Small engineering works want to load machine tools and presses without a second operator. They need a floor-mounted, six-axis industrial robot arm that takes a casting from a tray, turns it over and sets it in a chuck. The arm reaches through machine doors, so no cable may hang outside it. Coolant mist and chips are normal, and it works two shifts a day.

The arm bolts to the buyers' plinths, and its control cabinet, supplied separately, stands beside them. Buyers fit their own grippers, and valves near the elbow. The arm must hold still when power fails, and must not lose its position while switched off. After a runaway at full speed, load and reach, mechanical stops must halt the first three axes.

The maker is a small robot builder with an assembly hall and a general machine shop. Foundries, forges, moulders, sheet-metal, gear and finishing shops and drive dealers are within reach.

| Item | Target or limit |
|---|---|
| Volume | 400 a year |
| Payload | 20 kg, centred up to 80 mm beyond the tool face |
| Reach, base axis to wrist centre | 1,100 mm |
| Turn about the base | at least 300° |
| Speed, first three axes | at least 160°/s |
| Speed, last three axes | at least 240°/s |
| Mass | at most 170 kg |
| Plinth | feet within 260 × 260 mm; four M16 on a 185 mm square |
| Tool face | ISO 9409-1-50-4-M6 |
| Protection | IP54 |
| Supply | 220 V |
| Cost to make | at most €9,000, tooling spread over three years |

---

**1. What 20 kg asks at full stretch**

I number the axes J1 to J6 from the floor. The links are 140 mm forward to the shoulder, 450 mm of upper arm, a 140 mm elbow offset and 490 mm of forearm. Reach is 140 + 450 + √(490² + 140²) = 1,100 mm. The tool face lies 90 mm beyond the wrist centre.

With the load 80 mm further out, and the hand in line with J3 and the wrist centre, its lever is 680 mm about J3 and 1,130 mm about J2. I estimate the moving links at 28, 12, 9 and 3 kg.

| Axis | Holding torque needed, N m | Rated, N m | Speed, °/s |
|---|---|---|---|
| J1 | none at rest | 260 | 200 |
| J2 | 222 load + 210 links = 432 | 495 | 185 |
| J3 | 133 load + 52 links = 185 | 190 | 200 |
| J4 | 34, wrist bent | 63 | 270 |
| J5 | 34 | 40 | 270 |
| J6 | none with a centred load | 22 | 335 |

J1 swings about 51 kg m². Its 660 N m peak reaches 200°/s in about 0.3 s, before the rotor's own inertia. Its reducer's main bearings take 1,850 N m of tilt, against about 550 at rest.

**2. Getting the cables through, not round**

Twelve motor and encoder cables and an earth lead make a 25 mm bundle. Looping them round the reducers is the simple answer, but the J2 reducer's flange is 170 mm across where the barrel measures about 180 mm, which leaves 5 mm all round. A larger barrel costs mass and door clearance. So J1 to J4 use hollow cycloidal reducers, and the cables run through steel tubes on the axes.

J1 twists the bundle by 170° over 475 mm, or 358° a metre. J4 turns ±190°, so its four cables lie in a coil with 740 mm free.

**3. Where each motor can stand**

- **J1:** a 1 kW servo stands 61.5 mm off the axis and drives through 30 and 52 teeth and a 59:1 reducer. A 100 mm motor flange would come within 11.5 mm of the axis and foul the 38 mm cable tube; the 80 mm one clears it.
- **J2, J3:** an ordinary servo on the axis would block the cables. Frameless motors with hollow shafts, brakes and encoders drive 121:1 reducers. They give 7.5 × 121 = 908 and 2.4 × 121 = 290 N m before losses, so the reducers set the ratings. At full speed they generate 178 and 167 V, against 219 V available.
- **J4:** a 400 W servo sits below the axis, with a belt to a 79:1 hollow reducer.
- **J5, J6:** a 60 mm square, 100 mm long motor won't fit in a 92 mm wrist beside two reducers. Both 200 W motors lie across the forearm and drive by belts.

Cost decides here too: four axes use catalogue servos, and only the two that need a hole get frameless motors.

**4. Two drives in one small wrist**

J6's housed 22 N m reducer is already 80 mm across. J5 needs 34 N m and has only 42.5 mm from the wrist centre to the side. It therefore gets a bare strain-wave cup set, 101:1 as mounted, with the wrist body as its housing. J6 is driven by a shaft on the J5 axis and mitre gears, with shims to set backlash. Tilting J5 turns J6 slightly, which the controller corrects. One boring pass finishes both 68 mm fork seats, so they share an axis.

**5. Iron below, aluminium above**

Base, turntable, turret and upper arm are ductile iron, 2.4 times as stiff as aluminium in the same section. The upper arm carries bending in two 20 × 54 mm rims with rounded corners, 78 mm apart. J2's 1,030 N m peak gives 1,030 / 0.078 / 1,028 mm² = 13 MPa, so stiffness governs.

From the elbow outward the links are A356 aluminium. J3 has 5 N m to spare, which is only 1.5 kg at the forearm's centre.

**6. Stopping a runaway**

Rubber blocks that fit these gaps can't absorb the energy, so steel yields and is then replaced.

- **J1:** about 370 J with the load 80 mm beyond the tool face (346 J with it at the face), on a 22 mm S355 pin that bends in a slot. I estimate that a 20 mm pin takes 360 to 515 J, so its low end falls just short. The thicker pin bends 5% less far in the same slot, and takes at least 360 × 1.1³ × 0.95 = 455 J. Its lug meets up to 30 × 1.1³ = 40 kN, and yields at about 55 kN. So hard a halt also throws the load sideways against J2's bearings. With the motor J1 swings 2 × 370 / 3.49² = 61 kg m², so the load alone tilts them with up to 40,000 × 0.133 / 61 × 20 × 1.27 × 1.13 = 2,500 N m, where they are rated for 1,500. J3's, 0.68 m from the load, get 1,500 against 650, and J4's 1,100 against 550. So J1's stop must yield well below 40 × 650 / 1,500 = 17 kN, over a longer stroke, before any test.
- **J2, J3:** about 320 and 115 J with the same load, on box tubes that fold against cast lugs. J3's lower stop acts at 76.4° below zero. At 84.4° it would leave the fork 42 mm from the shoulder's barrel, but a runaway folds tube and pad by about 11 mm, or 7°, which is 55 mm at the fork. As it is, the fork halts at 83.4°. Its corner, turned about J4, reaches 83 mm, and the barrel's zero lug 106 mm, so at worst 450 × cos 83.4° + 140 − 83 − 106 = 3 mm stay free. The stop must act 2° sooner, for 16 mm more.

Rubber takes the slow overruns. Spring-applied brakes on J2 and J3 hold about three times the load.

**7. Making 400 a year**

- **Main links and covers:** sand castings. Weldments would need many seams round the cable rooms, and permanent moulds for so many shapes would burden the cost over 1,200 arms. Sand asks for 1.2° draft, open cores and 2.5 to 5 mm of machining stock.
- **Shafts, housings, collars, flanges:** turned from bar.
- **J1 gears:** 16MnCr5, hobbed, case hardened and ground.
- **Plates, brackets, shims, gaskets:** laser cut, with no dies to pay for.
- **Cable tubes and buffers:** sawn from stock.
- **Bought:** motors, brakes, encoders, reducers, mitre gears, belts, bearings, seals, connectors and screws.

Spigots centre the housed reducers; diamond pins clock them.

**8. Assembly and service**

1. Build the J1 reducer, turntable and turret; lower them into the base.
2. Fit the J1 tube, then its motor through the tower.
3. Fit the J2 reducer, motor cartridge and upper arm.
4. Build the elbow with J3 and J4; bolt it on.
5. Bolt on the forearm through its access hole, draw in its section of the harness, then fit the wrist.
6. Fit the wrist motors and tension their belts.
7. Draw in the base's and the arm's sections of the harness, and plug the three together.
8. Grease, close the covers, zero and run in.

With the cap off, the arm propped and the harness drawn back, four screws release the J2 or J3 motor; the reducer stays. Two battery cells, each behind its own diode on a board whose components aren't drawn, can be changed one at a time.

**9. Check against the brief**

- **Volume:** not shown. The processes suit 400 a year, but machining and assembly hours must be added up.
- **Payload:** to be tested. At rest J3 needs 185 of its 190 N m, with estimated link masses and without the buyers' valves, so the finished links must be weighed.
- **Reach:** met, 1,100 mm to the nearest millimetre.
- **Base turn:** met, 340°.
- **Speeds:** met by rating; slowest are 185 and 270°/s.
- **Mass:** met, 148 kg.
- **Plinth:** met. The feet lie within 230 × 232 mm, with four M16 holes on the 185 mm square; the connector box overhangs the plinth.
- **Tool face:** met, four M6 on 50 mm and a 31.5 mm pilot.
- **No outside cables:** met for the arm's own cables; missed for the lines to grippers and valves, which have no way through the arm. J2's and J3's tubes are full and J6 is solid, so a way through means larger reducers and a new wrist. May these lines run in a sleeve clamped along the arm? It needs a slack loop at each joint, which can catch on a machine door and may limit how far the joint turns.
- **Valves:** mounting met, by four M8 threads on the elbow.
- **Power failure, and position when off:** met. J2's and J3's brakes hold 1,210 and 605 N m against 432 and 185; J4's and J5's need only 0.34 N m at the motor. The twin cells last about 2 × 2,400 mAh / 1 mA = 4,800 h switched off.
- **Supply:** met, all six motors are for 220 V.
- **Two shifts a day:** not shown. The lives of reducers, belts and twisting cables must be worked out for about 4,000 hours a year.
- **IP54:** to be tested. Gaskets are squeezed by a fifth, and a lip seal closes J1.
- **Runaway stops:** to be tested, J1 first, once its stop is softened. By estimate J1's pin takes at least 455 J where 370 J arrive, but the bearings of J2 to J4 are tilted beyond their rating. J3's fork halts only 3 mm short of the shoulder at worst. Missed for J3 with the upper arm leaning far forward, where the fork can strike the base before the stop acts.
- **Cost:** not costed. Sand castings, catalogue servos and laser-cut sheet serve it, but quotes must be summed before release.

Trade-offs, with what some of them still need:

- A load centred much beyond 80 mm must be lighter, because the elbow barrel takes no larger J3 reducer.
- J3's lower stop leaves room for a runaway, so the arm folds 8° less far. With the upper arm leaning far forward, the fork can still reach the base before that stop acts, so the controller must keep J2 and J3 out of those poses. A runaway won't heed it, and can strike the base there. This stays open: the stop must act sooner still, or the base's front needs a folding buffer, yet to be sized.
- Walls are 1.0 to 1.2 mm beside the J2 and J3 tie screws and the screws of J5's cup, and 0.7 mm between thread and keyseat in the J5 input shaft.
- The heavy sections under the base's deck and in the elbow may hold shrinkage voids; first castings must be sectioned.
- Some edges of the base's foot stay square, where the drum blocks the chamfer tool. They can cut, so they are filed by hand before the base is painted.

The model that follows has no sleeve for the gripper and valve lines; they await your answer.

design.py (build123d, millimetres) builds the pieces and their assembly, and ends with product, the parts list, where each made piece names the folder of its shop programs. Its other words: bodies: what moves as one, the first standing still; joins: how the copies of a body hold; joints: a tree, each at 0 in the pose drawn; couples: gears, screws, belts and cables; cables: drawn only; order: each copy with the way it comes from, and how far; show: about six seconds of the product at work; stands: false if it is held, hung or bolted down; mounted: what a wall, door or bench holds; yearly: how many are made in a year; spec: the ratings, loads, sizes and flows of such a product; drives: what moves each axis; tools: tool points with their payload; unit: two parts of one bought reducer or screw. Part 1 of 5:

FILE: design.py
"""A six-axis industrial robot arm: 20 kg at a reach of 1100 mm."""

import math
from collections import defaultdict, namedtuple
from contextlib import contextmanager
from functools import cache

from build123d import *


Bolts = namedtuple("Bolts", "size spots")


def polar(radius, angle, centre=(0, 0)):
    return centre[0] + radius * math.cos(math.radians(angle)), centre[1] + radius * math.sin(math.radians(angle))


def bolt_circle(size, pcd, count, start=0):
    return Bolts(size, [polar(pcd / 2, start + k * 360 / count) for k in range(count)])


def bolt_square(size, width, height):
    return Bolts(size, [(i * width / 2, k * height / 2) for i in (-1, 1) for k in (-1, 1)])


def one_bolt(size):
    return Bolts(size, [(0, 0)])


def turned(bolts, angle):
    return Bolts(bolts.size, [tuple(Vector(at).rotate(Axis.Z, angle))[:2] for at in bolts.spots])


# ---- Axes
SHOULDER_X, SHOULDER_Z = -140, 340
UPPER_ARM, ELBOW_OFFSET, FOREARM, HAND = 450, 140, 490, 90

# ---- Screws, ISO 4762: pitch, clearance hole, head diameter, key, counterbore
Thread = namedtuple("Thread", "pitch hole head key sink")
METRIC = {3: Thread(0.5, 3.4, 5.5, 2.5, 6), 4: Thread(0.7, 4.5, 7, 3, 8), 5: Thread(0.8, 5.5, 8.5, 4, 10),
          6: Thread(1, 6.6, 10, 5, 11), 8: Thread(1.25, 9, 13, 6, 15), 10: Thread(1.5, 11, 16, 8, 18), 16: Thread(2, 18, 24, 14, 26)}

# ---- Castings and fits
DRAFT = 1.2  # on the walls of the sand castings
STOCK, SIDE_STOCK = 2.5, 5  # on machined faces across the pull, and along it
COVER_WALL = 4
PLAY = 0.04  # comes off each spigot
TIGHT, BONDED = 0.02, 0.03  # a bearing is pressed on its ground shaft, and held in its housing by a retaining compound that heat releases
END_GAP = 0.5  # a hub stands this far beyond its shaft, and a floating bearing this far off its shoulder
GASKET_CUT, GASKET_T, GASKET_IN = 1, 0.8, 0.5  # flat rubber as cut and as squeezed, and how far it lies inside its cover's edge
LEAD_IN = 0.5
SEAL_CONE = 20  # the half angle of the cone that opens a seal's lip
PIN_PLAY, LINE_STOCK = 0.02, 0.8  # a dowel's hole is this much wider than the dowel; seats that are bored in line are roughed this much smaller
PIN_LAND, PIN_WAIST = 1 / 6, 0.3  # the head of a diamond pin, in diameters: the width of its two lands, and its half width across them
# Each axis is zeroed where a gauge drops into both of its marks: a key into two slots, or at J2 and J3 a pin into two holes
ZERO_SLOT, ZERO_DEEP, ZERO_PIN = (6, 20), 2, 8

# ---- Base
BASE_R, BASE_TOP, BAND_R, BAND_Z = 115, 168, 116.5, 150
FOOT_X, FOOT_Y, FOOT_T, RELIEF_W, RELIEF_H = 110, 116, 14, 112, 5
ANCHORS, ANCHOR_SEAT = bolt_square(16, 185, 185), 12.5
BASE_DOWELS = bolt_square(8, 144, 202)
PUSH_HOLES = Bolts(6, [polar(60, a) for a in range(45, 360, 45)])  # hold the casting on the mill; later, rods through them push the J1 reducer out of its seat
LIFT_X, LIFT_Y, LIFT_Z, LIFT_D, LIFT_DEEP = 58, 124, 121, 25, 20  # for M10 swivel hoist rings, which bear a side pull: shank 17, collar 25
EARTH_Y, EARTH_Z = 112, 26
DECK_LOW, DECK_TOP, WELL_R, CELLAR_R = 54, 73, 95, 76
WELL_STEP, CELLAR_WINDOW, CELLAR_WINDOW_Z = (83, 87), (76, 34), 32.5  # the wall thickens to this radius under this height
FLOOR_D, FLOOR_T, FLOOR_BOLTS = 180, 2, bolt_circle(3, 167, 6)
LUG_X, LUG_Y, LUG_Z, LUG_ROOT = 149, 10, (151, 167), (122, 34)  # the root flares from this x to this y

# ---- Connector box
PAD_X, BOX_L, BOX_W, BOX_H, BOX_Z, BOX_WALL = 104, 77, 124, 136, 81, 7
BOX_BOLTS, BOX_SEAT, DOOR_Y = bolt_square(5, 106, 118), 15, 60
SOCKET_Y, SOCKET_Z, SOCKET_CUT, SOCKET_BOLTS = 28, 67, (35, 66), bolt_square(4, 32, 83)  # heavy-duty connector, size 10 B
SOCKET_T, SOCKET_H, SOCKET_IN = 4, 29, 18
DOOR_X, DOOR_Z, DOOR, DOOR_WINDOW = 135, 78, (54, 84), (34, 64)
DOOR_BOLTS = bolt_square(3, 44, 74)
CELL_D, CELL_L, CELL_PITCH, CELL_H, CELL_SUNK = 14.5, 50.5, 17, 27, 44  # ER14505 cells
CRADLE_YZ, CRADLE, CRADLE_BOLTS, CRADLE_SEAT = (-28, 71), (46, 38, 37), bolt_square(3, 24, CELL_PITCH), 14
BOARD_YZ, BOARD, BOARD_BOLTS, SHORT_POST = (-6, 107), (84, 30, 1.6), bolt_square(3, 58, 21), 15
CELL_PLUGS, ENCODER_PLUG = [(-35, -1.5), (-35, -9.5)], (15, -1)  # the cells' sockets look toward the door
SHEET_T, FOAM = 3, (20, 32, 5)

# ---- Turret
TURRET_LOW, LEDGE_Z = 169, 199
TABLE_D, TABLE_PLAY, TABLE_TOP, TABLE_PCD = 220, 0.2, 181, 206
TABLE_SKIRT, TABLE_LAND, MOTOR_SEAT, RIM_SUNK = 183, 160.5, 178, 6.5  # a cone leads from the skirt to the seal's land, which begins at the second
TABLE_DOWEL = Bolts(6, [polar(TABLE_PCD / 2, 171)])
LEDGE_BOLTS = Bolts(6, [polar(TABLE_PCD / 2, a) for a in (65, 87, 109, 229, 251, 273, 295)])
RIM_BOLTS = Bolts(6, [polar(TABLE_PCD / 2, a) for a in (-50, -38, 38, 50, 135, 159, 183, 207)])
LEDGE_SEAT = 197
TOWER_X, TOWER_R, TOWER_TOP = (8, 25), 89, 288
TOWER_WALL, TOWER_RIM, BARREL_BORE = 19, 10, 74
LID_FRONT, LID_H, LID_SEAT = -31, 36, 7  # its front and its front screws stand back, so that the stop of J2 swings past
LID_LEAN, LID_KNEE = 35, (88, 5)  # from this y and z its far side leans in, so that the upper arm clears it while a buffer folds
LID_BOLTS = Bolts(5, [polar(84, a, (TOWER_X[1], 0)) for a in (35, -35, 78, -78)] + [polar(84, a, (TOWER_X[0], 0)) for a in (106, -106)])
TOWER_BOSS, TOWER_PAD, TOWER_PAD_Y = (12, 20, 269), (24, 19, 62, 276), -92  # size, then x and z
WEB_Y, WEB_SLOPE, WEB_FOOT = 42, 42, (-143, 212)
RECESS, RECESS_AT = (44, 36, 8), 32  # for the type plate: width, height, depth; its place up the slope
BLOCK_X, BLOCK_Y, BLOCK_Z = -148, 32, (175, 216)
# The stop of J1 is a soft steel pin in a buffer sleeve. The sleeve takes a slow overrun. A runaway at full speed, load and reach (370 J with the motor, its gears and the load 80 mm beyond the tool face) bends the pin,
# which is then replaced. It bends at 28 to 40 kN, and takes 455 to 650 J in the 0.72 rad that its slot allows; the lug yields at about 55 kN.
STRIKER_X, STRIKER_D, STRIKER_Z, SLEEVE = -133, 22, (153, 222), (25, 16)
STRIKER_ROOT, STRIKER_SLOT = 190, (24, 56)
BARREL_R, BARREL_NEAR, BARREL_FAR = 91, -60, 66
J2_ZERO, ZERO_LUG = polar(99, 85), (28, 106, 40)  # the lug on top of the barrel: width, height above J2, length

# ---- Motor caps: radius at the rim and the end, length, end radius, height of the screw seats, screws
Cap = namedtuple("Cap", "rim tip length edge seat bolts")
SHOULDER_CAP = Cap(84, 71, 122, 9, 26, bolt_circle(5, 156, 6, 30))
ELBOW_CAP = Cap(63, 54, 80, 18, 18, bolt_circle(4, 115, 5, 0))

# ---- Upper arm, from J2: outline (x, z, radius)
ARM_NEAR, ARM_FAR, ARM_EDGE = 78, 132, 11
ARM_WALL, ARM_NEAR_WALL, ARM_RIM = 8, 14, 20  # the two faces, and the rim that takes the bending
ARM_OUTLINE = [(-103, -86, 92), (88, -86, 86), (88, 48, 80), (26, 136, 130), (54, 380, 120), (71, 428, 70), (68, 505, 60),
               (-108, 584, 22), (-133, 549, 17), (-76, 484, 110), (-46, 372, 200)]
ARM_SEAT, HUB_RIM, HUB_FACE, ARM_GATE = 76, 68, 134, (1, -86)
HATCH_AT, HATCH_TILT, HATCH, HATCH_WINDOW = (-14, 243), -7, (58, 84), (36, 60)
HATCH_BOLTS = bolt_square(3, 48, 74)
CLAMP, CLAMP_FOOT, CLAMP_GAP, CLAMP_BOLTS = (30, 38, 21), 10, 16, Bolts(5, [(-10, -12), (-10, 12)])  # holds the harness behind the hatch
# The stops of J2 and J3: a steel arc with a buffer on each end, which meets a lug that is cast on the other link. Each buffer is a length of soft steel tube, bonded on a tenon.
# Its rubber pad takes a slow overrun. A runaway at full speed, load and reach folds the tube, which is then replaced. With the rotors, the load 80 mm beyond the tool face, and the arm's weight pressing on:
#   J2 brings 322 J and 4.2 kN; the tube folds at 31 kN (43 at first) by 12 of its free 24 mm; dowel and screws shear at 80 kN; the reducer bears 1600 of its 2475 N m.
#   J3 brings 115 J and 2.1 kN; the tube folds at 14 kN (22 at first) by 10 of its free 17 mm; the screws shear at 58 kN; the reducer bears 850 of its 950 N m.
Stop = namedtuple("Stop", "inner outer start end thick buffer tube sunk bolts")  # buffer: degrees; tube: width, height, wall
J2_STOP = Stop(92, 112, 80, 117, 20, 16, (18, 18, 2), 8, Bolts(8, [polar(102, a) for a in (93, 111)]))
J3_STOP = Stop(77, 99, 248, 296, 12, 14.5, (20, 10, 1.2), 6, Bolts(6, [polar(88, a) for a in (254, 264, 274, 284)]))
TENON_L, TENON_PLAY, BUFFER_CORNER, BUFFER_PAD = 3, (0.4, 0.2), 0.4, 1.5  # the tubes' inside corners have the third
STOP_DOWEL, STOP_BACKING = Bolts(12, [polar(102, 102)]), 22
J2_LUG, J3_LUG, STOP_GAP = (85, 112, 268, 344), (75, 101, 132, 158), 2  # radii and angles, and the gap to the upper arm; J3's halts the fork short of the shoulder
J3_ZERO = polar(88, 141)
Hub = namedtuple("Hub", "z rim wall opening cover")
J2_HUB = Hub(0, 86, 94, 122, Cap(76, 74, 15, 9, 6, bolt_circle(4, 138, 6)))
J3_HUB = Hub(UPPER_ARM, 68, 100, 90, Cap(59, 57, 15, 9, 6, bolt_circle(4, 104, 6)))

# ---- Elbow, from J3: sections (lower x, z; upper x, z; corner radius)
ELBOW_Y, ELBOW_WALL, ELBOW_R, ELBOW_NEAR, ELBOW_FAR, ELBOW_FRONT = 62, 6, 63, -66, 64, -152
BACK_AT, BACK_TILT, BACK_L, BACK_R = (19.5, 122), 30, 180, 30
BACK_OPENING = (101, 154, 22)
ELBOW_ROWS = [((-157, 78), (-157, 202), 60), ((-134, 76), (-136, 203), 52), ((-110, 69), (-115, 204), 42), ((-84, 54), (-94, 204), 35),
              ((-58, 26), (-75, 203.5), 31), ((-22, 4), (-58, 202.5), 30), ((28, 6), (-41, 201.5), 30)]
BACK_ROWS = [(0, -90, 90, 62, 30), (14, -85, 80, 61, 31), (28, -77, 68, 58, 32), (41, -64, 54, 52, 32), (51, -45, 38, 42, 28), (56, -26, 20, 27, 18)]
BACK_BOLTS, BACK_SEAT = Bolts(4, [(i * 57, s) for i in (-1, 1) for s in (-30, 14)] + [(0, -83), (0, 82)]), 5
SCALLOP_D, SCALLOP_OUT = 12, 1.5  # the screws of the rear cover lie in channels that are open to the outside
TOP_BOLTS, TOP_SEAT = Bolts(8, [(x, y) for x in (-96, -52) for y in (-27, 27)]), 201.5  # for the user's valves and dress pack
DRAIN_AT, DRAIN_TILT = (-104, 64), 30  # a plug on the underside
STUD_BOLTS, STUD_SEAT = Bolts(5, [(-20, 32), (-20, 11)]), 57

# ---- Forearm, from the wrist centre
FORK_Y, FORK_R, FORK_EDGE, FORK_WALL = 74, 50.5, 18, 6
SLOT_Y, SLOT_END, CHEEK_Y, COVER_Y, COVER_END = 44, 105, 50.5, 57, 252
NECK_X = FOREARM + ELBOW_FRONT - 1
NECK_ROWS = [(244, FORK_Y, FORK_R, FORK_EDGE), (268, 72, 50.5, 23), (294, 66, 52, 36), (320, 59.5, 55.5, 51), (NECK_X + SIDE_STOCK, 58.5, 58.5, 57)]
COVER_PITCH_R = 44.5
COVER_BOLTS = Bolts(4, [polar(COVER_PITCH_R, a) for a in (98, 180, 262)] + [(x, i * 44) for x in (45, 106, 170, 232) for i in (-1, 1)])
COVER_SEAT = 7
NECK_WALL, ACCESS_D, WINDOW_X, WINDOW = 12, 70, 178, (130, 63)
NECK_SEAT, NECK_BORE, J4_COLLAR_D = NECK_X - 3 - NECK_WALL, 44, 66

# ---- Wrist, from the wrist centre
WRIST_R, WRIST_Y, NOSE_D, NOSE_X, RING_D, RING_L = 46, 42.5, 84, -58, 86, 26
FLANGE_D, FLANGE_PILOT, FLANGE_BOLTS, FLANGE_DOWEL, FLANGE_T = 63, 31.5, bolt_circle(6, 50, 4, 45), [(0, 25)], 15  # ISO 9409-1-50-4-M6
CHEEK_SUNK = 3.2  # the screws under the wrist's belts lie so deep
CHEEK_SEAT, CHEEK_FLANGE, CHEEK_FLANGE_T, CHEEK_BOLTS, CHEEK_DOWEL = 68, 81, 6, bolt_circle(3, 74, 12, 15), bolt_circle(3, 74, 1)
CARTRIDGE_SEAT, CARTRIDGE_D, CARTRIDGE_BOLTS, NOSE_CORE = 36, 50, bolt_circle(3, 58, 6), 31
SHIM, WRIST_CORD, WRIST_PORT_Y = 0.5, 1.5, -6  # the shims are picked from 0.3 to 0.8 to set the mitre gears' backlash and take up the wrist's end play

# ---- The reducer of J5 is a strain wave cup set of size 20, at its catalogue sizes. The cup is fast to the fork, and the circular spline turns the wrist
WAVE_RATIO, WAVE_PITCH_D, WAVE_D, WAVE_HUB, WAVE_OUT, WAVE_BORE = 100, 50.8, 48.3, 20.9, 4.7, 9  # the hub stands so far out of the circular spline
CIRCULAR_D, CIRCULAR_W, CIRCULAR_BOLTS, CIRCULAR_HOLE = 70, 7.5, bolt_circle(3, 62, 12, 15), 3.5
CUP_D, CUP_WALL, CUP_DEEP, CUP_BOSS, CUP_BOSS_T, CUP_BORE, CUP_BOLTS, CUP_HOLE = 50.4, 0.6, 21.3, 32, 4.3, 16, bolt_circle(5, 24, 8), 5.5
CUP_FLOOR, CUP_ROOM, CUP_RING_T = 48, 1, 8  # where the cup's boss lies along J5, the room round the cup, and the ring under its screws
CARRIER_BORE, CUP_RING_BORE = 15, 12.5  # the first centres the ring, and leaves a shoulder for the outer bearing of the input shaft

# ---- Reducers, measured from the output face toward the input
# J1 to J4 are single-stage cycloidal units with a hollow eccentric input shaft and roller main bearings; J6 is a strain wave unit.
Reducer = namedtuple("Reducer", "ratio flange flange_z body body_z output input input_z bore case_bolts output_bolts case_pins output_pins cams", defaults=[7])
J1_REDUCER = Reducer(59, 185, (26, 42), 156, (6, 62), 140, 69, 73, 42, bolt_circle(6, 170, 12, 15), bolt_circle(8, 110, 8, 22.5), bolt_circle(6, 170, 1, 180), bolt_circle(8, 88, 1, 180))
J2_REDUCER = Reducer(121, 170, (22, 36), 140, (6, 65), 128, 44, 62, 27, bolt_circle(6, 155, 12, 15), bolt_circle(10, 90, 8, 22.5), bolt_circle(6, 155, 1), bolt_circle(8, 90, 1, 90), cams=20)
J3_REDUCER = Reducer(121, 122, (14, 24), 100, (6, 52), 88, 44, 49, 27, bolt_circle(5, 111, 12, 15), bolt_circle(8, 66, 8, 22.5), bolt_circle(5, 111, 1), bolt_circle(6, 66, 1, 90))
J4_REDUCER = Reducer(79, 115, (12, 21), 90, (4, 48.5), 76, 42, 54.5, 29, bolt_circle(4, 102, 12, 15), bolt_circle(4, 57, 12), bolt_circle(4, 102, 1), bolt_circle(4, 57, 1, 15))
J6_REDUCER = Reducer(80, 80, (10, 17), 62, (2, 35), 50, 14, 49, 0, bolt_circle(3, 73, 8, 22.5), bolt_circle(4, 41, 8, 22.5), bolt_circle(3, 73, 1), bolt_circle(4, 41, 1))
J1_OUT, J2_OUT, J3_OUT, J4_OUT, J6_OUT = 70, 80, 88, -156, FLANGE_T - HAND  # where each output face lies along its axis

# ---- Servo motors with brake and absolute encoder
Servo = namedtuple("Servo", "side length pilot bolts shaft shoulder reach sockets")
J1_MOTOR = Servo(80, 140, 70, bolt_circle(6, 90, 4, 45), 14, 22, 36.5, (20, -20))
J4_MOTOR = Servo(60, 120, 50, bolt_circle(4, 70, 4, 45), 14, 8.5, 19.5, (40, 15))
WRIST_MOTOR = Servo(60, 100, 50, bolt_circle(4, 70, 4, 45), 10, 5, 14.5, (45, -45))
MOTOR_FLANGE, MOTOR_SOCKET, MOTOR_TAIL = 8, (9, 10, 16), 28
PLUG_L, PLUG_NOSE, PLUG_OUTLET, ENCODER_NOSE = 14, 6, 4, 7.5  # the angled plugs are pushed on from the tail's end; the encoder's has a round nose
ShaftEnd = namedtuple("ShaftEnd", "key keyway screw washer washer_t")
SHAFT_ENDS = {9: ShaftEnd(3, 1.4, 4, 12, 1), 10: ShaftEnd(3, 1.4, 4, 12, 1), 14: ShaftEnd(5, 2.3, 5, 20, 1.2)}  # keys to DIN 6885

# ---- Frameless motors of J2 and J3, measured like their reducers
# Each is a cartridge with two bearings of its own, whose splined shaft slides into the reducer's input. Four tie screws hold it, and it comes out on the cap's side with the arm propped.
Brake = namedtuple("Brake", "d thick disc bolts terminal")
Frameless = namedtuple("Frameless", "reducer stator gap rotor stack_z stack housing ties posts turn brake")
J2_BRAKE = Brake(98, 22, 80, bolt_circle(4, 89, 3), (39, -16))
J3_BRAKE = Brake(83.5, 19, 66, bolt_circle(4, 76, 3), (33, -14))
TUNNEL_ANGLE = 298  # where the harness comes up from the turret, round J2
J2_MOTOR = Frameless(J2_REDUCER, 100, 75, 62, 84, 50, 116, bolt_circle(5, 108, 4, 45), 99.5, TUNNEL_ANGLE - 90, J2_BRAKE)  # posts: how far apart those of its bracket stand
J3_MOTOR = Frameless(J3_REDUCER, 85, 63, 51, 69, 23, 99, bolt_circle(4, 92, 4, 45), 82, 0, J3_BRAKE)
WINDING, WINDING_IN, WINDING_ROOM, STATOR_RIM = 5.5, 4, 5.5, 1.5  # the potted end windings lie so far inside the stator's skin, and keep 2.5 of air or more to the housing and the shield
MOTOR_PILOT, SHIELD_T, LEAD_ANGLE, EARTH_ANGLE = 56, 10, 258, 302
JOURNAL, JOURNAL_FLAT = 35, 16
SPLINE_MODULE, SPLINE_TEETH, SPLINE_L, SPLINE_PLAY, SPLINE_NECK = 0.8, 41, 12, 0.04, (30.5, 8)  # greased; the hob runs out in the neck
SHIELD_BORE, BRAKE_HUB, HUB_OUT, HUB_SCREW_Z = 43, 44, 8, 4.5  # the brake's hub stands this far out of its body, with its set screws at this height
ENCODER_D, ENCODER_T, READER_BOLTS = 54, 6, Bolts(3, [(-35, -8), (-35, 8)])

# ---- What guides and holds the harness
TUBES = {1: (38, 2, 131), 2: (25, 1.5, 222), 3: (25, 1.5, 175), 4: (25, 1.5, 111)}  # cable tubes: outside, wall, length
TUBE_TIP, BUSH_GRIP = 35, 5  # the J1 tube enters its seal with a cone from this diameter; a bush grips a tube over this length
TUBE_PLAY, STEADY_T, STEADY_POST, STEADY_TURN, STEADY_BOLTS = 0.2, 6, 20, 35, bolt_circle(4, 68, 2)  # a plain bearing holds the free end of the tubes of J2 and J3
COLLAR_T, COLLAR_SPIGOT, COLLAR_LIP = 4, 11, 5
COLLAR_BOLTS, J1_COLLAR_BOLTS, J1_COLLAR = bolt_circle(3, 39, 3), bolt_circle(4, 56, 3), (46, 66)
GRIP = 0.03  # the share by which soft bushes are stretched or squeezed
J1_BUNDLE, J3_BUNDLE, J4_BUNDLE = 25.4, 21, 12  # across all the cables that pass each joint
TIE_W, TIE_T, TIE_HEAD, TIE_EYE, TIE_EYE_T = 3.6, 1.2, (4.6, 8.8, 6.4), 4.4, 1.8
EYE_REACH, EYE_RISE = J1_BUNDLE / 2 + TIE_HEAD[0] + TIE_EYE, (J1_BUNDLE + TIE_T + TIE_HEAD[2]) / 2  # from the eye to the middle of the loop
CELLAR_TIE, CELLAR_POST = Bolts(4, [(58, 0)]), 8
BRACKET_T, BRACKET_BOLTS, TURRET_POST, LONG_POST = 2, Bolts(3, [(-10, -41), (-10, 41)]), 25, 60
TAB_W, TAB_H, TIE_Z = 10, 14, 9
GROMMET_HOLES = {5: [(5, -3.5, 3.5), (4, 3.5, 3.5)], 6: [(5, -3.5, -3.5), (4, 3.5, -3.5)]}  # diameter and place of the power and encoder cables of J5 and J6
COIL_R, COIL_PITCH, COIL_TURNS = 22.5, 10.5, 4.25  # the slack of J4
COIL_FIRST_R, COIL_START, COIL_LEAD = 19, 14, 36  # it leaves its tie at the first; its first turn, and its lead to the tube, advance further by the others
TRAY_Z, TRAY_Y, TRAY_EAR, TRAY_TIE, TRAY_WALL = 120.5, 20, 12, (45, 22), (-11, 23)  # the coil's tray: underside, half width, ears; x and y of its tie; y and width of its sockets' wall
# The connectors that part the harness. No power plug enters a signal socket, nor the other way round.
Connector = namedtuple("Connector", "width height cells at")  # at: its place on its plate
DRIVE_CONNECTORS = {"Drive power": Connector(15, 11, 3, (19, 0)), "Drive signal": Connector(10, 6, 1, (-8, 0))}
ARM_CONNECTORS = {"Arm power": Connector(20, 13, 4, (0, 44)), "Arm signal": Connector(22, 8, 1, (0, 58.5))}
WRIST_CONNECTORS = {"Wrist power": Connector(14, 9, 3, (0, 12.7)), "Wrist signal": Connector(12, 6, 1, (0, 23.7))}
SOCKET_BACK, SOCKET_MOUTH, SOCKET_LATCH, PLUG_BODY = 10, 7, 1.6, 8  # from the back of the plate; each latch stands so far off the socket
BOX_EARTH, ARM_EARTH = Bolts(4, [(SOCKET_Y, 85)]), Bolts(4, [(0, 53)])
LUG_T, LUG_REACH, LUG_BARREL = 1.6, 14, 4.2

# ---- Gears and belts
MODULE, PINION_TEETH, WHEEL_TEETH, GEAR_Z, GEAR_FACE, BACKLASH = 1.5, 30, 52, 141, 14, 0.08
J1_CENTRES = MODULE * (PINION_TEETH + WHEEL_TEETH) / 2
WHEEL_BOLTS, J4_INPUT_BOLTS = bolt_circle(4, 60, 6), bolt_circle(3, 35.5, 6)
BEVEL_MODULE, BEVEL_TEETH, BEVEL_FACE, BEVEL_FRONT, BEVEL_BACK = 1.25, 20, 5.5, 9.4, 26
Profile = namedtuple("Profile", "pitch land back depth groove")
HTD3, HTD5 = Profile(3, 0.38, 0.85, 1.25, 2.1), Profile(5, 0.57, 1.17, 2.2, 3.2)
Belt = namedtuple("Belt", "profile teeth driven driver")
J4_BELT, J5_BELT, J6_BELT = Belt(HTD5, 48, 30, 24), Belt(HTD3, 128, 30, 30), Belt(HTD3, 170, 30, 30)
BELT_W, PULLEY_HUB, PULLEY_FLANGE, PULLEY_FACE = 9, 2, 0.8, 9.6
PULLEY_L = PULLEY_HUB + 2 * PULLEY_FLANGE + PULLEY_FACE
J4_PLATE_BOLTS, J4_PLATE_T, WRIST_PLATE_T = Bolts(4, [polar(38.5, a) for a in (-10, 50, 130, 190)]), 6, 3
SADDLE, SADDLE_FOOT, SADDLE_OPEN, SADDLE_BOLTS = (56, 89, 38), 10, -13, Bolts(4, [polar(37, a) for a in (20, 90, 160)])  # bore, outside, length; it is open below this v
EAR_BOLTS, TENSION = bolt_square(4, 14, 75), 2  # each motor slides this far either way to tighten its belt

# ---- Ball bearings and lip seals: bore, outside, width
B6812, B6810, B6808, B6807 = (60, 78, 10), (50, 65, 7), (40, 52, 7), (35, 47, 7)
B6900, B6700, B689 = (10, 22, 6), (10, 15, 4), (9, 17, 5)
SMALL_TIGHT, MINI_TIGHT, HUB_PLAY = 0.01, 0.005, 0.02  # on shafts of 9 to 14: under a bearing, under the smallest bearing, and under a keyed hub
TABLE_SEAL, TUBE_SEAL, WRIST_SEAL, SHAFT_SEAL, O_RING = (190, 210, 10), (38, 50, 7), (40, 47, 4), (12, 18, 3), 2


# ---- Work planes; each looks out of the metal, toward the tool or the screw's head
def top(z, x=0, y=0):
    return Plane((x, y, z), (1, 0, 0), (0, 0, 1))


def under(z, x=0, y=0):
    return Plane((x, y, z), (1, 0, 0), (0, 0, -1))


def near(y, x=0, z=0):
    return Plane((x, y, z), (1, 0, 0), (0, -1, 0))


def far(y, x=0, z=0):
    return Plane((x, y, z), (1, 0, 0), (0, 1, 0))


def rear(x, y=0, z=0):
    return Plane((x, y, z), (0, 1, 0), (1, 0, 0))


def front(x, y=0, z=0):
    return Plane((x, y, z), (0, 1, 0), (-1, 0, 0))


def turned_over(bolts):
    """The same holes, seen from the other face."""
    return Bolts(bolts.size, [(u, -v) for u, v in bolts.spots])


def spots(plane, points):
    return [Location(plane) * Pos(u, v) for u, v in points]


# ---- Sketches and bodies
def outline(points):
    """A face through corners (u, v) or (u, v, radius)."""
    corners, ends = [Vector(*p[:2]) for p in points], []
    for k, (point, here) in enumerate(zip(points, corners)):
        back, on = (corners[k - 1] - here).normalized(), (corners[(k + 1) % len(corners)] - here).normalized()
        radius, half = point[2] if len(point) > 2 else 0, math.radians(back.get_angle(on)) / 2
        run = radius / math.tan(half)
        ends.append((here + back * run, here + (back + on).normalized() * radius * (1 / math.sin(half) - 1), here + on * run) if radius else (here,))
    edges = []
    for arc, following in zip(ends, ends[1:] + ends[:1]):
        edges += [Edge.make_three_point_arc(*arc)] if len(arc) > 1 else []
        edges += [Edge.make_line(arc[-1], following[0])] if (arc[-1] - following[0]).length > 1e-6 else []
    face = Face(Wire(edges))
    return face if face.normal_at().Z > 0 else -face


def rounded(width, height, radius, u=0, v=0):
    return outline([(u + i * width / 2, v + k * height / 2, radius) for i, k in ((-1, -1), (1, -1), (1, 1), (-1, 1))])


def sector(inner, outer, start, end):
    arcs = [Edge.make_three_point_arc(*(polar(r, a) for a in (start, (start + end) / 2, end))) for r in (inner, outer)]
    face = Face(Wire(arcs + [Edge.make_line(polar(inner, a), polar(outer, a)) for a in (start, end)]))
    return face if face.normal_at().Z > 0 else -face


def spun(points, plane=Plane.XY):
    """A body of revolution about the plane's normal, through (radius, height[, corner radius])."""
    return Solid.revolve(Plane.XZ * outline(points), 360, Axis.Z).moved(Location(plane))


def rod(d, low, high, plane=Plane.XY):
    return Solid.make_cylinder(d / 2, high - low, plane.offset(low))


def boss(d, height, plane, edge=1.5):
    """A cast boss that is d across at its free end."""
    return spun([(0, 0), (d / 2 + height * math.tan(math.radians(DRAFT)), 0), (d / 2, height, edge), (0, height)], plane)


def prism(face, height, plane=Plane.XY, draft=0, edge=0):
    """A sketch drawn out from the plane, with draft and a radius round its free end."""
    body = Solid.extrude(face, (0, 0, height))
    if draft:
        body = body.draft(body.faces().sort_by(Axis.Z)[1:-1], Plane.XY, draft)
    if edge:
        body = body.fillet(edge, body.faces().sort_by(Axis.Z)[-1].edges())
    return body.moved(Location(plane))


def slab(face, half, edge=0, y=0):
    """A side view drawn out both ways from the parting at y, with draft."""
    side = prism(face, half, near(y), DRAFT, edge)
    return side.fuse(side.mirror(near(y))).solid()


def roof(plane, pull=(0, 1, 0), half=150):
    """What lies above a face that runs along the mould's pull: taking it away gives the face its draft."""
    drop = half * math.tan(math.radians(DRAFT))
    across = Plane(plane.origin, pull, Vector(pull).cross(plane.z_dir))
    return prism(outline([(0, 0), (half, -drop), (half, 80), (-half, 80), (-half, -drop)]), 800, across.offset(-400))


def section(low, high, half, radius):
    """A link's cross-section between two points of its side view; it falls away from the parting by the draft."""
    a, b = Vector(low[0], 0, low[1]), Vector(high[0], 0, high[1])
    h, drop = (b - a).length / 2, half * math.tan(math.radians(DRAFT))
    shape = outline([(0, -h), (half, drop - h, radius), (half, h - drop, radius), (0, h), (-half, h - drop, radius), (-half, drop - h, radius)])
    return Plane((a + b) / 2, (0, 1, 0), Vector(0, 1, 0).cross(b - a)) * shape


def blend(one, other, radius):
    """Two bodies as one, with a fillet along the seam where they meet."""
    body, skins = one.fuse(other).solid(), (one.shell(), other.shell())
    return body.fillet(radius, [edge for edge in body.edges() if all(skin.distance_to(edge @ t) < 0.001 for skin in skins for t in (0.3, 0.7))])


def lofted(faces):
    return Solid.make_loft([face.outer_wire() for face in faces])


# ---- Machined features. Each cuts the piece that is being built, and is listed in FEATURES for its programs.
Feature = namedtuple("Feature", "kind name plane sizes")
FEATURES = []


def machined(kind, name, plane, tool, points=((0, 0),), **sizes):
    FEATURES.append(Feature(kind, name, plane, dict(sizes, spots=list(points))))
    add([tool.moved(at) for at in spots(plane, points)], mode=Mode.SUBTRACT)


def drill_point(d):
    return d / 2 / math.tan(math.radians(59))


def facing(name, plane, d, stock, inner=0, points=((0, 0),)):
    """A round or ring-shaped face: the stock above the plane goes."""
    machined("facing", name, plane, spun([(inner / 2, 0), (d / 2, 0), (d / 2, stock), (inner / 2, stock)]), points, d=d, inner=inner, stock=stock)


def flat(name, plane, width, height, stock):
    """A face that is open all round: the stock above the plane goes."""
    machined("flat", name, plane, prism(rounded(width, height, 0), stock), width=width, height=height, stock=stock)


def pocket(name, plane, width, height, radius, depth, points=((0, 0),), inner=None):
    """A pocket with round corners whose floor is the plane; inner: the size of a cored opening in it."""
    machined("pocket", name, plane, prism(rounded(width, height, radius), depth), points, width=width, height=height, radius=radius, depth=depth, inner=inner)


def bore(name, plane, d, depth, cored=0, fit=False, points=((0, 0),), lead=LEAD_IN):
    """A bore down from the plane. A fit is H7 and has a lead-in."""
    mouth = [(d / 2, -lead), (d / 2 + lead, 0)] if fit else [(d / 2, 0)]
    machined("bore", name, plane, spun([(0, -depth), (d / 2, -depth), *mouth, (0, 0)]), points, d=d, depth=depth, cored=cored, fit=fit, lead=lead)


def line_bore(name, plane, d, depth):
    """One pass of the boring head through seats that are roughed from both sides, so that they share one axis; H7."""
    machined("line_bore", name, plane, rod(d, -depth, 0), d=d, depth=depth)


def mouth(name, plane, d, lead=LEAD_IN):
    """The lead-in of a bore that is finished by another cut."""
    machined("mouth", name, plane, spun([(0, -lead), (d / 2, -lead), (d / 2 + lead, 0), (0, 0)]), d=d, fit=True, lead=lead)


def ring_groove(name, plane, inner, d, depth):
    """Its floor is the plane."""
    machined("ring_groove", name, plane, spun([(inner / 2, 0), (d / 2, 0), (d / 2, depth), (inner / 2, depth)]), inner=inner, d=d, depth=depth)


def drilled(name, plane, bolts, depth, sunk=0):
    """Clearance holes down from the heads' seat; sunk: the depth of the counterbores above it."""
    hole, sink = METRIC[bolts.size].hole, METRIC[bolts.size].sink
    above = [(sink / 2, 0), (sink / 2, sunk), (0, sunk)] if sunk else [(0, 0)]
    machined("drilled", name, plane, spun([(0, -depth), (hole / 2, -depth), (hole / 2, 0), *above]), bolts.spots, d=hole, depth=depth, sink=sink, sunk=sunk)


def tapped(name, plane, bolts, depth, through=False):
    """Threads of that depth; a blind one is drilled three pitches deeper."""
    d, pitch = bolts.size, METRIC[bolts.size].pitch
    core, deep = round(d - pitch, 2), depth if through else depth + 3 * pitch
    end = [(0, -depth)] if through else [(0, -deep - drill_point(core)), (core / 2, -deep), (core / 2, -depth)]
    machined("tapped", name, plane, spun([*end, (d / 2, -depth), (d / 2, 0), (0, 0)]), bolts.spots, d=d, pitch=pitch, core=core, depth=depth, deep=deep, through=through)


def reamed(name, plane, points, d, depth, spare=1):
    """Dowel holes, H7 to that depth; the drill goes on by the spare."""
    core, deep = round(d) - (0.2 if d < 13 else 0.25), depth + spare
    end = [(0, -deep - drill_point(core))] + [(core / 2, -deep)] * (spare > 0)
    machined("reamed", name, plane, spun([*end, (core / 2, -depth), (d / 2, -depth), (d / 2, 0), (0, 0)]), points, d=d, core=core, depth=depth, deep=deep)


def dowel_holes(name, plane, pins):
    """They slide over dowels that stand one diameter out of the other piece."""
    reamed(name, plane, pins.spots, pins.size + PIN_PLAY, pins.size + 0.5)


def pin_holes(name, plane, pins, pressed=False):
    """For diamond pins: a shank is pressed down to the floor, and a head stays clear of it."""
    reamed(name, plane, pins.spots, pins.size, pins.size if pressed else pins.size + END_GAP)


def zero_slot(plane, depth):
    """Its floor is the plane, and it runs along v across the gap between two links."""
    pocket("zero slot", plane, *ZERO_SLOT, ZERO_SLOT[0] / 2, depth)


def back_facing(name, plane, d, stock, hole):
    """A round seat that looks away from the tool, which reaches it through the hole: the stock under the plane goes."""
    machined("back_facing", name, plane, rod(d, -stock, 0), d=d, stock=stock, hole=hole)


def turning(outside, inside=()):
    """A turned blank about z. Both lists run from the low end to the high one, as lengths (diameter, from, to).
    A cone joins two lengths that lie apart; every other outer corner is chamfered."""
    def contour(lengths, way):
        points = []
        for k, (d, low, high) in enumerate(lengths):
            r = d / 2
            for z, step, other in ((low, 1, k - 1), (high, -1, k + 1)):
                drop = (d - lengths[other][0]) * way / 2 if 0 <= other < len(lengths) else LEAD_IN * 2
                cone = 0 <= other < len(lengths) and min(abs(z - end) for end in lengths[other][1:]) > LEAD_IN
                c = min(LEAD_IN, drop / 2, (high - low) / 3)
                points += [(r - way * c, z), (r, z + step * c)][::step] if drop > 0.3 and not cone else [(r, z)]
        return points

    outer, inner = contour(outside, 1), contour(inside, -1)
    FEATURES.append(Feature("turning", "", Plane.XY, dict(outer=outer, inner=inner)))
    with BuildSketch(Plane.XZ) as half:
        Polygon(*outer, *(inner or [(0, outer[0][1]), (0, outer[-1][1])])[::-1], align=None)
    revolve(half.sketch, Axis.Z)


def neck(name, d, outside, low, high):
    """A groove round a turned blank."""
    machined("neck", name, Plane.XY, spun([(d / 2, low), (outside / 2, low), (outside / 2, high), (d / 2, high)]), d=d, outside=outside, low=low, high=high)


def cone_length(small, large):
    return round((large - small) / 2 / math.tan(math.radians(SEAL_CONE)), 1)


def bent_up(name, at, shape, width):
    """A flange of a bracket. at: the foot of its outer face, which looks along x; shape: the flange as (height, across), from the end of the bend."""
    bend = 2 * BRACKET_T
    FEATURES.append(Feature("flange", name, at, dict(shape=shape, width=width)))
    add([prism(sector(BRACKET_T, bend, -90, 0), width, near(width / 2, -bend, bend)).moved(at), prism(shape, BRACKET_T, Plane((0, 0, 0), (0, 0, 1), (-1, 0, 0))).moved(at)])


# ---- The cast bodies, with their machining stock
@cache
def base_body():
    drum = spun([(0, 1), (BASE_R - 9, 1), (BASE_R, 10, 4), (BASE_R, BAND_Z - 2), (BAND_R, BAND_Z), (BAND_R, BASE_TOP + SIDE_STOCK), (0, BASE_TOP + SIDE_STOCK)])
    for side, way, x in ((side, way, x) for side, way in ((near, -1), (far, 1)) for x in (-LIFT_X, LIFT_X)):
        drum = blend(drum, boss(LIFT_D, 44 + STOCK, side(way * (LIFT_Y - 44), x, LIFT_Z)), 3)
    with BuildPart() as body:
        add(slab(rounded(2 * FOOT_X + 5, FOOT_T + 2.5 + SIDE_STOCK, 0, v=(FOOT_T + 2.5 - SIDE_STOCK) / 2), FOOT_Y))
        fillet([e for e in body.edges() if abs(e.center().Y) > FOOT_Y - 0.1 and abs(e.center().X) > FOOT_X - 1], 10)
        add(drum)
        add(slab(rounded(40, BOX_H, 0, PAD_X - 15.5, BOX_Z), BOX_W / 2, 3))  # pad for the connector box
        side = [(PAD_X, LUG_ROOT[1]), (LUG_ROOT[0], LUG_Y, 16), (LUG_X + 5, LUG_Y)]
        plan = prism(outline(side + [(x, -y, *r) for x, y, *r in side[::-1]]), BASE_TOP)
        add(slab(rounded(50, LUG_Z[1] - LUG_Z[0], 2, LUG_X - 25, sum(LUG_Z) / 2), LUG_ROOT[1] + 1) & plan)  # fixed stop of J1
    return body.part


@cache
def base_rooms():
    """Above the deck the well of the J1 reducer; under it the cellar that leads the cables to the box."""
    well = spun([(0, DECK_TOP), (WELL_STEP[0], DECK_TOP, 3), (WELL_STEP[0], WELL_STEP[1], 3), (WELL_R, WELL_STEP[1], 4), (WELL_R, BASE_TOP + 35), (0, BASE_TOP + 35)])
    cellar = spun([(0, -35), (CELLAR_R, -35), (CELLAR_R, DECK_LOW - 2, 6), (0, DECK_LOW - 2)])
    return well, cellar.fuse(prism(rounded(*CELLAR_WINDOW, 10), 90, rear(55, 0, CELLAR_WINDOW_Z))).solid()


def tower_plan(inset=0, front_x=None):
    r = TOWER_R - inset
    plan = rounded(TOWER_X[1] - TOWER_X[0] + 2 * r, 2 * r, r, sum(TOWER_X) / 2)
    if front_x is None:
        return plan
    plan = (plan & rounded(300, 300, 0, front_x + inset + 150)).face()
    return plan.fillet_2d(22 - inset, plan.vertices().sort_by(Axis.X)[:2])


def stop_lug(lug, low, high, axis):
    """The cast lug that a stop's buffers meet, along an axis that looks to the far side."""
    inner, outer, start, end = lug
    shape = sector(inner, outer, -end, -start)
    return prism(shape.fillet_2d(3, shape.vertices()), high - low, axis.offset(low), DRAFT)


@cache
def turret_body():
    axis = far(0, SHOULDER_X, SHOULDER_Z)
    web = outline([(-100, 180, 15), (*WEB_FOOT, 20), (*polar(86, 180 - WEB_SLOPE, WEB_FOOT), 70), (SHOULDER_X - 80, SHOULDER_Z + 10, 15), (SHOULDER_X, SHOULDER_Z + 10, 15), (-50, 284, 15), (-50, 180, 15)])
    ledge = spun([(0, TURRET_LOW - SIDE_STOCK), (BASE_R, TURRET_LOW - SIDE_STOCK), (BASE_R, LEDGE_Z - 1, 5), (60, LEDGE_Z + 6), (0, LEDGE_Z + 6)])
    tower = prism(tower_plan(), TOWER_TOP + SIDE_STOCK - 180, top(180)).cut(roof(top(TOWER_TOP + SIDE_STOCK))).solid()
    with BuildPart() as body:
        add(blend(ledge, tower, 3))
        add(slab(web, WEB_Y, 10))
        add(spun([(0, BARREL_NEAR - STOCK), (SHOULDER_CAP.rim, BARREL_NEAR - STOCK), (BARREL_R, 0), (BARREL_R - 1.5, BARREL_FAR + STOCK), (0, BARREL_FAR + STOCK)], axis))
        add(slab(rounded(40, BLOCK_Z[1] - BLOCK_Z[0], 2, BLOCK_X + 20, sum(BLOCK_Z) / 2), BLOCK_Y, 2))  # carries the striker of J1
        add([boss(TOWER_BOSS[0], 20, near(TOWER_PAD_Y + 20, *TOWER_BOSS[1:]), 2), prism(rounded(*TOWER_PAD[:2], 3), 24, near(TOWER_PAD_Y + 24, *TOWER_PAD[2:]), DRAFT, 1.5)])
        add(prism(rounded(ZERO_LUG[0], 26, 3, J2_ZERO[0] + 3, 13 - ZERO_LUG[1]), ZERO_LUG[2], axis, DRAFT))
        add(stop_lug(J2_LUG, 0, ARM_SEAT - STOP_GAP, axis))
    return body.part


@cache
def turret_rooms():
    axis, seat, mouth = far(0, SHOULDER_X, SHOULDER_Z), J2_REDUCER.body / 2 - 3, J2_REDUCER.flange / 2 - STOCK
    with BuildPart() as rooms:
        add(prism(tower_plan(TOWER_WALL), TOWER_TOP - 12 - (TURRET_LOW - 35), top(TURRET_LOW - 35), edge=5))
        add(prism(tower_plan(TOWER_RIM + 0.5, LID_FRONT), 60, top(TOWER_TOP - 25)))
        add(prism(rounded(J1_MOTOR.side + 4, J1_MOTOR.side + 4, 14, J1_CENTRES), TOWER_TOP - TURRET_LOW + 4, top(TURRET_LOW - 3)))  # way for the J1 motor's flange
        add(prism(outline([(-50, 208), (-112, 216, 15), (-146, 268), (-104, 312), (-72, 280), (-50, 272)]), 52, near(20)))  # cable tunnel
        add(spun([(0, BARREL_NEAR - 35), (72, BARREL_NEAR - 35), (72, BARREL_NEAR + 16), (BARREL_BORE, BARREL_NEAR + 26), (BARREL_BORE, 20, 5), (seat, 20), (seat, 46.5), (mouth, 46.5),
                  (mouth, BARREL_FAR + 35), (0, BARREL_FAR + 35)], axis))
    return rooms.part


def web_plane(height=0):
    """The middle of the recess in the sloping front of the turret; u is y."""
    x, z = polar(RECESS_AT, 180 - WEB_SLOPE, WEB_FOOT)
    return Plane((x, 0, z), (0, 1, 0), Vector(0, 0, -1).rotate(Axis.Y, WEB_SLOPE)).offset(height)


def web_recess():
    width, height, depth = RECESS
    floor = web_plane(-depth)
    ends = [floor.from_local_coords((0, way * height / 2)) for way in (-1, 1)]
    return Solid.extrude(section(*[(end.X, end.Z) for end in ends], width / 2, 7), floor.z_dir * 34).cut(roof(web_plane(25)))


def cap_body(cap):
    return spun([(0, -STOCK), (cap.rim + 0.2, -STOCK), (cap.tip, cap.length, cap.edge), (0, cap.length)])


def hub_plane(hub, side, y):
    return side(y, 0, hub.z)


def hatch_plane(y):
    return Plane((HATCH_AT[0], y, HATCH_AT[1]), Vector(1, 0, 0).rotate(Axis.Y, -HATCH_TILT), (0, -1, 0))


@cache
def arm_body():
    middle = (ARM_NEAR + ARM_FAR) / 2
    with BuildPart() as body:
        add(slab(outline(ARM_OUTLINE), middle - ARM_NEAR, ARM_EDGE, middle))
        for hub, stop in ((J2_HUB, J2_STOP), (J3_HUB, J3_STOP)):
            add(boss(2 * hub.rim - 3, middle - HUB_RIM, hub_plane(hub, near, middle), 2))
            add(boss(2 * hub.cover.rim, HUB_FACE + STOCK - ARM_FAR + 8, hub_plane(hub, far, ARM_FAR - 8)))
            add(prism(sector(stop.inner + 1, stop.outer - 1, stop.start, stop.end), ARM_NEAR + 5 - ARM_SEAT + 2, hub_plane(hub, near, ARM_NEAR + 5), 3))
        add(prism(rounded(*HATCH, 5), ARM_NEAR + 2 - ARM_SEAT + 2, hatch_plane(ARM_NEAR + 2), 3))
    return body.part

@cache
def arm_rooms():
    inside = Face(outline(ARM_OUTLINE).outer_wire().offset_2d(-ARM_RIM))
    middle, low, high = (ARM_NEAR + ARM_FAR) / 2, ARM_NEAR + ARM_NEAR_WALL, ARM_FAR - ARM_WALL
    with BuildPart() as rooms:
        add(slab(inside, (high - low) / 2, 5, (low + high) / 2))
        add(rod(3 * ZERO_PIN, ARM_NEAR, ARM_FAR, far(0, J3_ZERO[0], UPPER_ARM + J3_ZERO[1])), mode=Mode.SUBTRACT)  # carries the zero hole of J3 through the hollow
        for hub, stop, span, back in ((J2_HUB, J2_STOP, (60, 140), STOP_BACKING), (J3_HUB, J3_STOP, (230, 310), 15)):
            add(boss(2 * hub.rim + 10, hub.wall + STOCK - ARM_NEAR, hub_plane(hub, far, ARM_NEAR), 4), mode=Mode.SUBTRACT)
            add(prism(sector(60, stop.outer, *span), back, hub_plane(hub, near, ARM_NEAR + back)), mode=Mode.SUBTRACT)  # backs the stop's screws
            add([boss(13, 14, near(ARM_FAR + 2, x, hub.z + z), 2) for x, z in hub.cover.bolts.spots], mode=Mode.SUBTRACT)
            add(rod(hub.opening, 0, 55, hub_plane(hub, far, middle + 5)))
        add(prism(rounded(*HATCH_WINDOW, 8), 45, hatch_plane(middle - 10)))
    return rooms.part


def back_plane(height=0):
    """The slanted face of the elbow that takes the rear cover; u is y."""
    return Plane((BACK_AT[0], 0, BACK_AT[1]), (0, 1, 0), Vector(1, 0, 0).rotate(Axis.Y, -BACK_TILT)).offset(height)


def drain_plane():
    return Plane((DRAIN_AT[0], 0, DRAIN_AT[1]), (0, 1, 0), Vector(0, 0, -1).rotate(Axis.Y, DRAIN_TILT))


def elbow_loft(wall, beyond):
    centre = polar(beyond, BACK_TILT, BACK_AT)
    rows = ELBOW_ROWS + [(polar(BACK_L / 2, BACK_TILT - 90, centre), polar(BACK_L / 2, BACK_TILT + 90, centre), BACK_R)]
    faces = []
    for k, (low, high, radius) in enumerate(rows):
        way = (Vector(*high) - Vector(*low)).normalized() * wall
        steep = 1.35 if k > 1 else 1
        faces.append(section((low[0] + way.X * steep, low[1] + way.Y * steep), (high[0] - way.X, high[1] - way.Y), ELBOW_Y - wall, radius - wall))
    return lofted(faces[2 if wall else 0:])


@cache
def elbow_body():
    barrel = spun([(0, ELBOW_NEAR - STOCK), (ELBOW_R, ELBOW_NEAR - STOCK), (ELBOW_R + 1.5, 0), (ELBOW_R, ELBOW_FAR + STOCK), (0, ELBOW_FAR + STOCK)], far(0))
    with BuildPart() as body:
        add(blend(elbow_loft(0, SIDE_STOCK), barrel, 5))
        add(stop_lug(J3_LUG, 0, ARM_SEAT - STOP_GAP + STOCK, far(0)))
    return body.part


@cache
def elbow_rooms():
    with BuildPart() as rooms:
        add(elbow_loft(ELBOW_WALL, -14))
        add(prism(rounded(*BACK_OPENING), 60, back_plane(-22)))
        add(rod(2 * ELBOW_R - 4, 36, ELBOW_FAR, far(0)), mode=Mode.SUBTRACT)  # seat of the J3 reducer
        add(rod(2 * ELBOW_R, 52, -ELBOW_NEAR, near(0)), mode=Mode.SUBTRACT)  # rim of the cap
        add(prism(sector(*J3_LUG), 24, near(ELBOW_Y)), mode=Mode.SUBTRACT)  # backs the lug
        add(spun([(0, ELBOW_NEAR - 30), (52, ELBOW_NEAR - 30), (52, -50), (57, -44, 5), (57, 34, 4), (47.5, 34), (47.5, ELBOW_FAR + 30), (0, ELBOW_FAR + 30)], far(0)))
        add(prism(rounded(70, 90, 8, -74), 30, top(TOP_SEAT - 14)), mode=Mode.SUBTRACT)  # backs the screws on top
        add(spun([(0, 100), (42.5, 100), (42.5, 137.5), (55.5, 137.5), (55.5, 30 - ELBOW_FRONT), (0, 30 - ELBOW_FRONT)], front(0, 0, ELBOW_OFFSET)))
    return rooms.part


def back_loft(wall):
    rows = [(-STOCK - wall, *BACK_ROWS[0][1:])] + BACK_ROWS[1:]
    lean = [0, 0.3, 0.5, 0.7, 0.9, 1]  # how far each section's skin faces along the cover's axis
    return lofted([top(h - wall * up) * rounded(2 * (half - wall * (1.05 - up / 2)), high - low - 2 * wall * (1.15 - up), r - wall / 2, 0, (low + high) / 2)
                   for (h, low, high, half, r), up in zip(rows, lean)])


@cache
def forearm_skin():
    """The fork with its two covers, as one body."""
    shape = section((0, -FORK_R), (0, FORK_R), FORK_Y, FORK_EDGE)
    upper = (shape & Solid.make_box(2, 200, 100, top(0, -1, -100))).face()
    with BuildPart() as body:
        extrude(shape, NECK_ROWS[0][0], dir=(1, 0, 0))
        revolve(upper, Axis((0, 0, 0), (0, -1, 0)), 180)
        add(lofted([section((x, -h), (x, h), half, r) for x, half, h, r in NECK_ROWS]))
    return body.part


@cache
def fork_body():
    with BuildPart() as body:
        add(forearm_skin())
        for side, way in ((near, -1), (far, 1)):
            add(prism(rounded(400, 200, 0, COVER_END - 200 - STOCK), 30, side(way * (COVER_Y + STOCK)), -2), mode=Mode.SUBTRACT)
    return body.part


@cache
def fork_rooms():
    """The slot for the wrist, and behind it the room of the two motors, which is open to both sides and to the neck."""
    half, end = SLOT_Y - STOCK, SLOT_END - STOCK
    slot = outline([(-FORK_R - 25, -half), (end, -half, half), (end, half, half), (-FORK_R - 25, half)])
    rows = [(SLOT_END + FORK_WALL, 76, 88, 10), (COVER_END - 4, 76, 88, 10), (275, 100, 88, 26), (NECK_SEAT - STOCK, 96, 94, 44)]
    with BuildPart() as rooms:
        add(prism(slot, 2 * FORK_R + 40, top(-FORK_R - 20)))
        add(Solid.make_loft([(rear(x) * rounded(w, h, r)).outer_wire() for x, w, h, r in rows], ruled=True))
        add(prism(rounded(*WINDOW, 5, WINDOW_X), 2 * COVER_Y + 50, near(COVER_Y + 25)))
        add(rod(ACCESS_D, 60, SLOT_END + 20, rear(0)))  # lets a straight driver reach the screws of J4
        add(rod(30, 300, NECK_X + 35, rear(0)))
    return rooms.part


@cache
def wrist_body():
    with BuildPart() as body:
        add(blend(rod(2 * WRIST_R, -WRIST_Y - SIDE_STOCK, WRIST_Y + SIDE_STOCK, far(0)), rod(NOSE_D, 0, SIDE_STOCK - NOSE_X - SHIM, front(0)), 3))
    return body.part


CIRCULAR_Y = CUP_FLOOR - CUP_DEEP - CIRCULAR_W  # the circular spline's seat in the wrist


@cache
def wrist_rooms():
    gears, spline = CARTRIDGE_D / 2 - STOCK, CIRCULAR_D / 2 - STOCK
    with BuildPart() as rooms:
        add(spun([(0, -WRIST_Y - 30), (gears, -WRIST_Y - 30), (gears, CIRCULAR_Y + SIDE_STOCK), (spline, CIRCULAR_Y + SIDE_STOCK), (spline, WRIST_Y + 30), (0, WRIST_Y + 30)], far(0)))
        add(spun([(0, 0), (NOSE_CORE / 2, 0), (NOSE_CORE / 2, 42), (28.5, 42), (28.5, 30 - NOSE_X), (0, 30 - NOSE_X)], front(0)))
    return rooms.part


def rib(d, height, plane):
    """A boss inside a cover: it grows toward the closed end, so that the sand leaves it."""
    return spun([(0, -1), (d / 2, -1), (d / 2 + height * math.tan(math.radians(DRAFT + 0.3)), height), (0, height)], plane)


# Each cover's mould: its outer body, and the core that hollows it
def cap_mould(cap):
    wall = COVER_WALL if cap.length > 20 else 13
    room = spun([(0, -STOCK - 1), (cap.rim - wall, -STOCK - 1), (cap.tip - wall, cap.length - COVER_WALL, cap.edge - COVER_WALL), (0, cap.length - COVER_WALL)])
    ribs = [rib(METRIC[cap.bolts.size].sink + 6, cap.length + 5, top(-STOCK - 1, *at)) for at in cap.bolts.spots] if cap.length > 20 else []
    return cap_body(cap), room.cut(*ribs) if ribs else room


def lid_mould():
    beyond = lambda wall: prism(rounded(300, 120, 0), 40, Plane((0, *LID_KNEE), (1, 0, 0), (0, *polar(1, LID_LEAN))).offset(-wall))
    room = prism(tower_plan(4.5, LID_FRONT), LID_H + STOCK - COVER_WALL + 1, top(-STOCK - 1), 9, 12).cut(beyond(4.5))
    return prism(tower_plan(-0.4, LID_FRONT), LID_H + STOCK, top(-STOCK), 9, 16).cut(beyond(0)), room.cut(*[rib(17, LID_H + 5, top(-STOCK - 1, *at)) for at in LID_BOLTS.spots])


def back_mould():
    room = back_loft(COVER_WALL + 0.5).cut(*[rib(17, 60, top(-10, *at)) for at in BACK_BOLTS.spots])
    room = room.cut(*[boss(14, 20, under(STUD_SEAT + 4, *at)) for at in STUD_BOLTS.spots])
    return back_loft(0).fuse(*[boss(10, 15 + STOCK, top(STUD_SEAT - 15, *at), 1) for at in STUD_BOLTS.spots]), room


def side_cover_mould():
    """The forearm's skin beyond the cover's seat, hollowed for the belt."""
    r, end = FORK_R - 5.5, COVER_END - 5
    room = prism(outline([(-r, -r, r), (end, -r, 14), (end, r, 14), (-r, r, r)]), FORK_Y - COVER_WALL - COVER_Y + STOCK + 1, far(COVER_Y - STOCK - 1), DRAFT, 13)
    room = room.cut(*[rib(13, 25, far(COVER_Y - STOCK - 1, u, v)) for u, v in COVER_BOLTS.spots])
    return (forearm_skin() & prism(rounded(400, 200, 0, COVER_END - 200.4), 30, far(COVER_Y - STOCK), DRAFT)).solid(), room


def box_mould():
    room = prism(rounded(BOX_W - 2 * BOX_WALL, BOX_H - 2 * BOX_WALL, 4), BOX_L - BOX_WALL + STOCK + 2, top(-STOCK - 1), DRAFT, 3)
    room = room.cut(*[rib(17, BOX_L + 5, top(-STOCK - 1, *at)) for at in BOX_BOLTS.spots])
    return prism(rounded(BOX_W, BOX_H, 7), BOX_L + STOCK + 1.5, top(-STOCK), DRAFT, 5), room


# ---- Castings
def cored(body, *rooms):
    add(body)
    add(list(rooms), mode=Mode.SUBTRACT)


def make_base():
    gear = J1_REDUCER
    with BuildPart() as base:
        cored(base_body(), *base_rooms())
        flat("soles", under(0), 2 * BASE_R + 4, 2 * FOOT_Y + 4, SIDE_STOCK + 1)
        flat("relief along x", under(RELIEF_H), 2 * BASE_R + 4, RELIEF_W, RELIEF_H)
        flat("relief along y", under(RELIEF_H), RELIEF_W, 2 * FOOT_Y + 4, RELIEF_H)
        bore("seat of the floor plate", under(0), FLOOR_D + 2, RELIEF_H, 2 * CELLAR_R - 4)
        facing("face for the tube collar", under(DECK_LOW), J1_COLLAR[1] + 4, 3)
        facing("seats of the reducer screws", under(DECK_LOW), METRIC[gear.output_bolts.size].sink, 3, points=gear.output_bolts.spots)
        drilled("push holes", under(DECK_LOW - 2), PUSH_HOLES, DECK_TOP - DECK_LOW + 2)
        bore("seat of the tube collar", under(DECK_LOW), J1_COLLAR[0], J1_OUT - DECK_LOW, fit=True)
        drilled("reducer screws", under(DECK_LOW), gear.output_bolts, J1_OUT - DECK_LOW)
        tapped("collar screws", under(DECK_LOW), J1_COLLAR_BOLTS, 8)
        facing("seat of the tie's post", under(DECK_LOW), 10, 3, points=CELLAR_TIE.spots)
        tapped("tie's post", under(DECK_LOW), CELLAR_TIE, 9)
        tapped("floor screws", under(RELIEF_H), FLOOR_BOLTS, 8)
        reamed("dowel holes", under(0), BASE_DOWELS.spots, BASE_DOWELS.size, FOOT_T + 3)
        machined("drilled", "anchor holes", under(0), rod(18, -FOOT_T - 3, 0), ANCHORS.spots, d=18, depth=FOOT_T + 3, sink=0, sunk=0)
        facing("seats of the anchors", top(ANCHOR_SEAT), METRIC[ANCHORS.size].sink, 4, points=ANCHORS.spots)
        facing("top rim", top(BASE_TOP), 2 * BAND_R + 2, SIDE_STOCK + 1, 2 * WELL_R - 4)
        bore("seat of the seal", top(BASE_TOP), TABLE_SEAL[1], TABLE_SEAL[2] + 0.5, 2 * WELL_R - 2, fit=True)
        bore("room for the seal's land", top(BASE_TOP - TABLE_SEAL[2] - 0.5), TABLE_SEAL[0] + 4, 3, 2 * WELL_R - 2)
        bore("seat of the reducer", top(DECK_TOP), gear.output, DECK_TOP - J1_OUT, fit=True)
        pin_holes("reducer pin", top(J1_OUT), gear.output_pins, pressed=True)
        zero_slot(far(BASE_R - ZERO_DEEP, 0, BASE_TOP), 4.5)
        pocket("pad for the box", rear(PAD_X, 0, BOX_Z), BOX_W + 24, BOX_H + 1, 11, 14)
        tapped("box screws", rear(PAD_X, 0, BOX_Z), BOX_BOLTS, 12)
        tapped("cradle screws", rear(PAD_X, *CRADLE_YZ), CRADLE_BOLTS, 7)
        tapped("board screws", rear(PAD_X, *BOARD_YZ), BOARD_BOLTS, 7)
        tapped("earth lead", rear(PAD_X), BOX_EARTH, 7.5)
        for side, way in ((near, -1), (far, 1)):
            facing("lifting bosses", side(way * LIFT_Y, 0, LIFT_Z), LIFT_D + 4, STOCK + 1, points=[(-LIFT_X, 0), (LIFT_X, 0)])
            tapped("lifting eyes", side(way * LIFT_Y, 0, LIFT_Z), Bolts(10, [(-LIFT_X, 0), (LIFT_X, 0)]), LIFT_DEEP)
        facing("earth face", near(-EARTH_Y, 0, EARTH_Z), 14, 4)
        tapped("earth screw", near(-EARTH_Y, 0, EARTH_Z), one_bolt(6), 12)
    return base.part
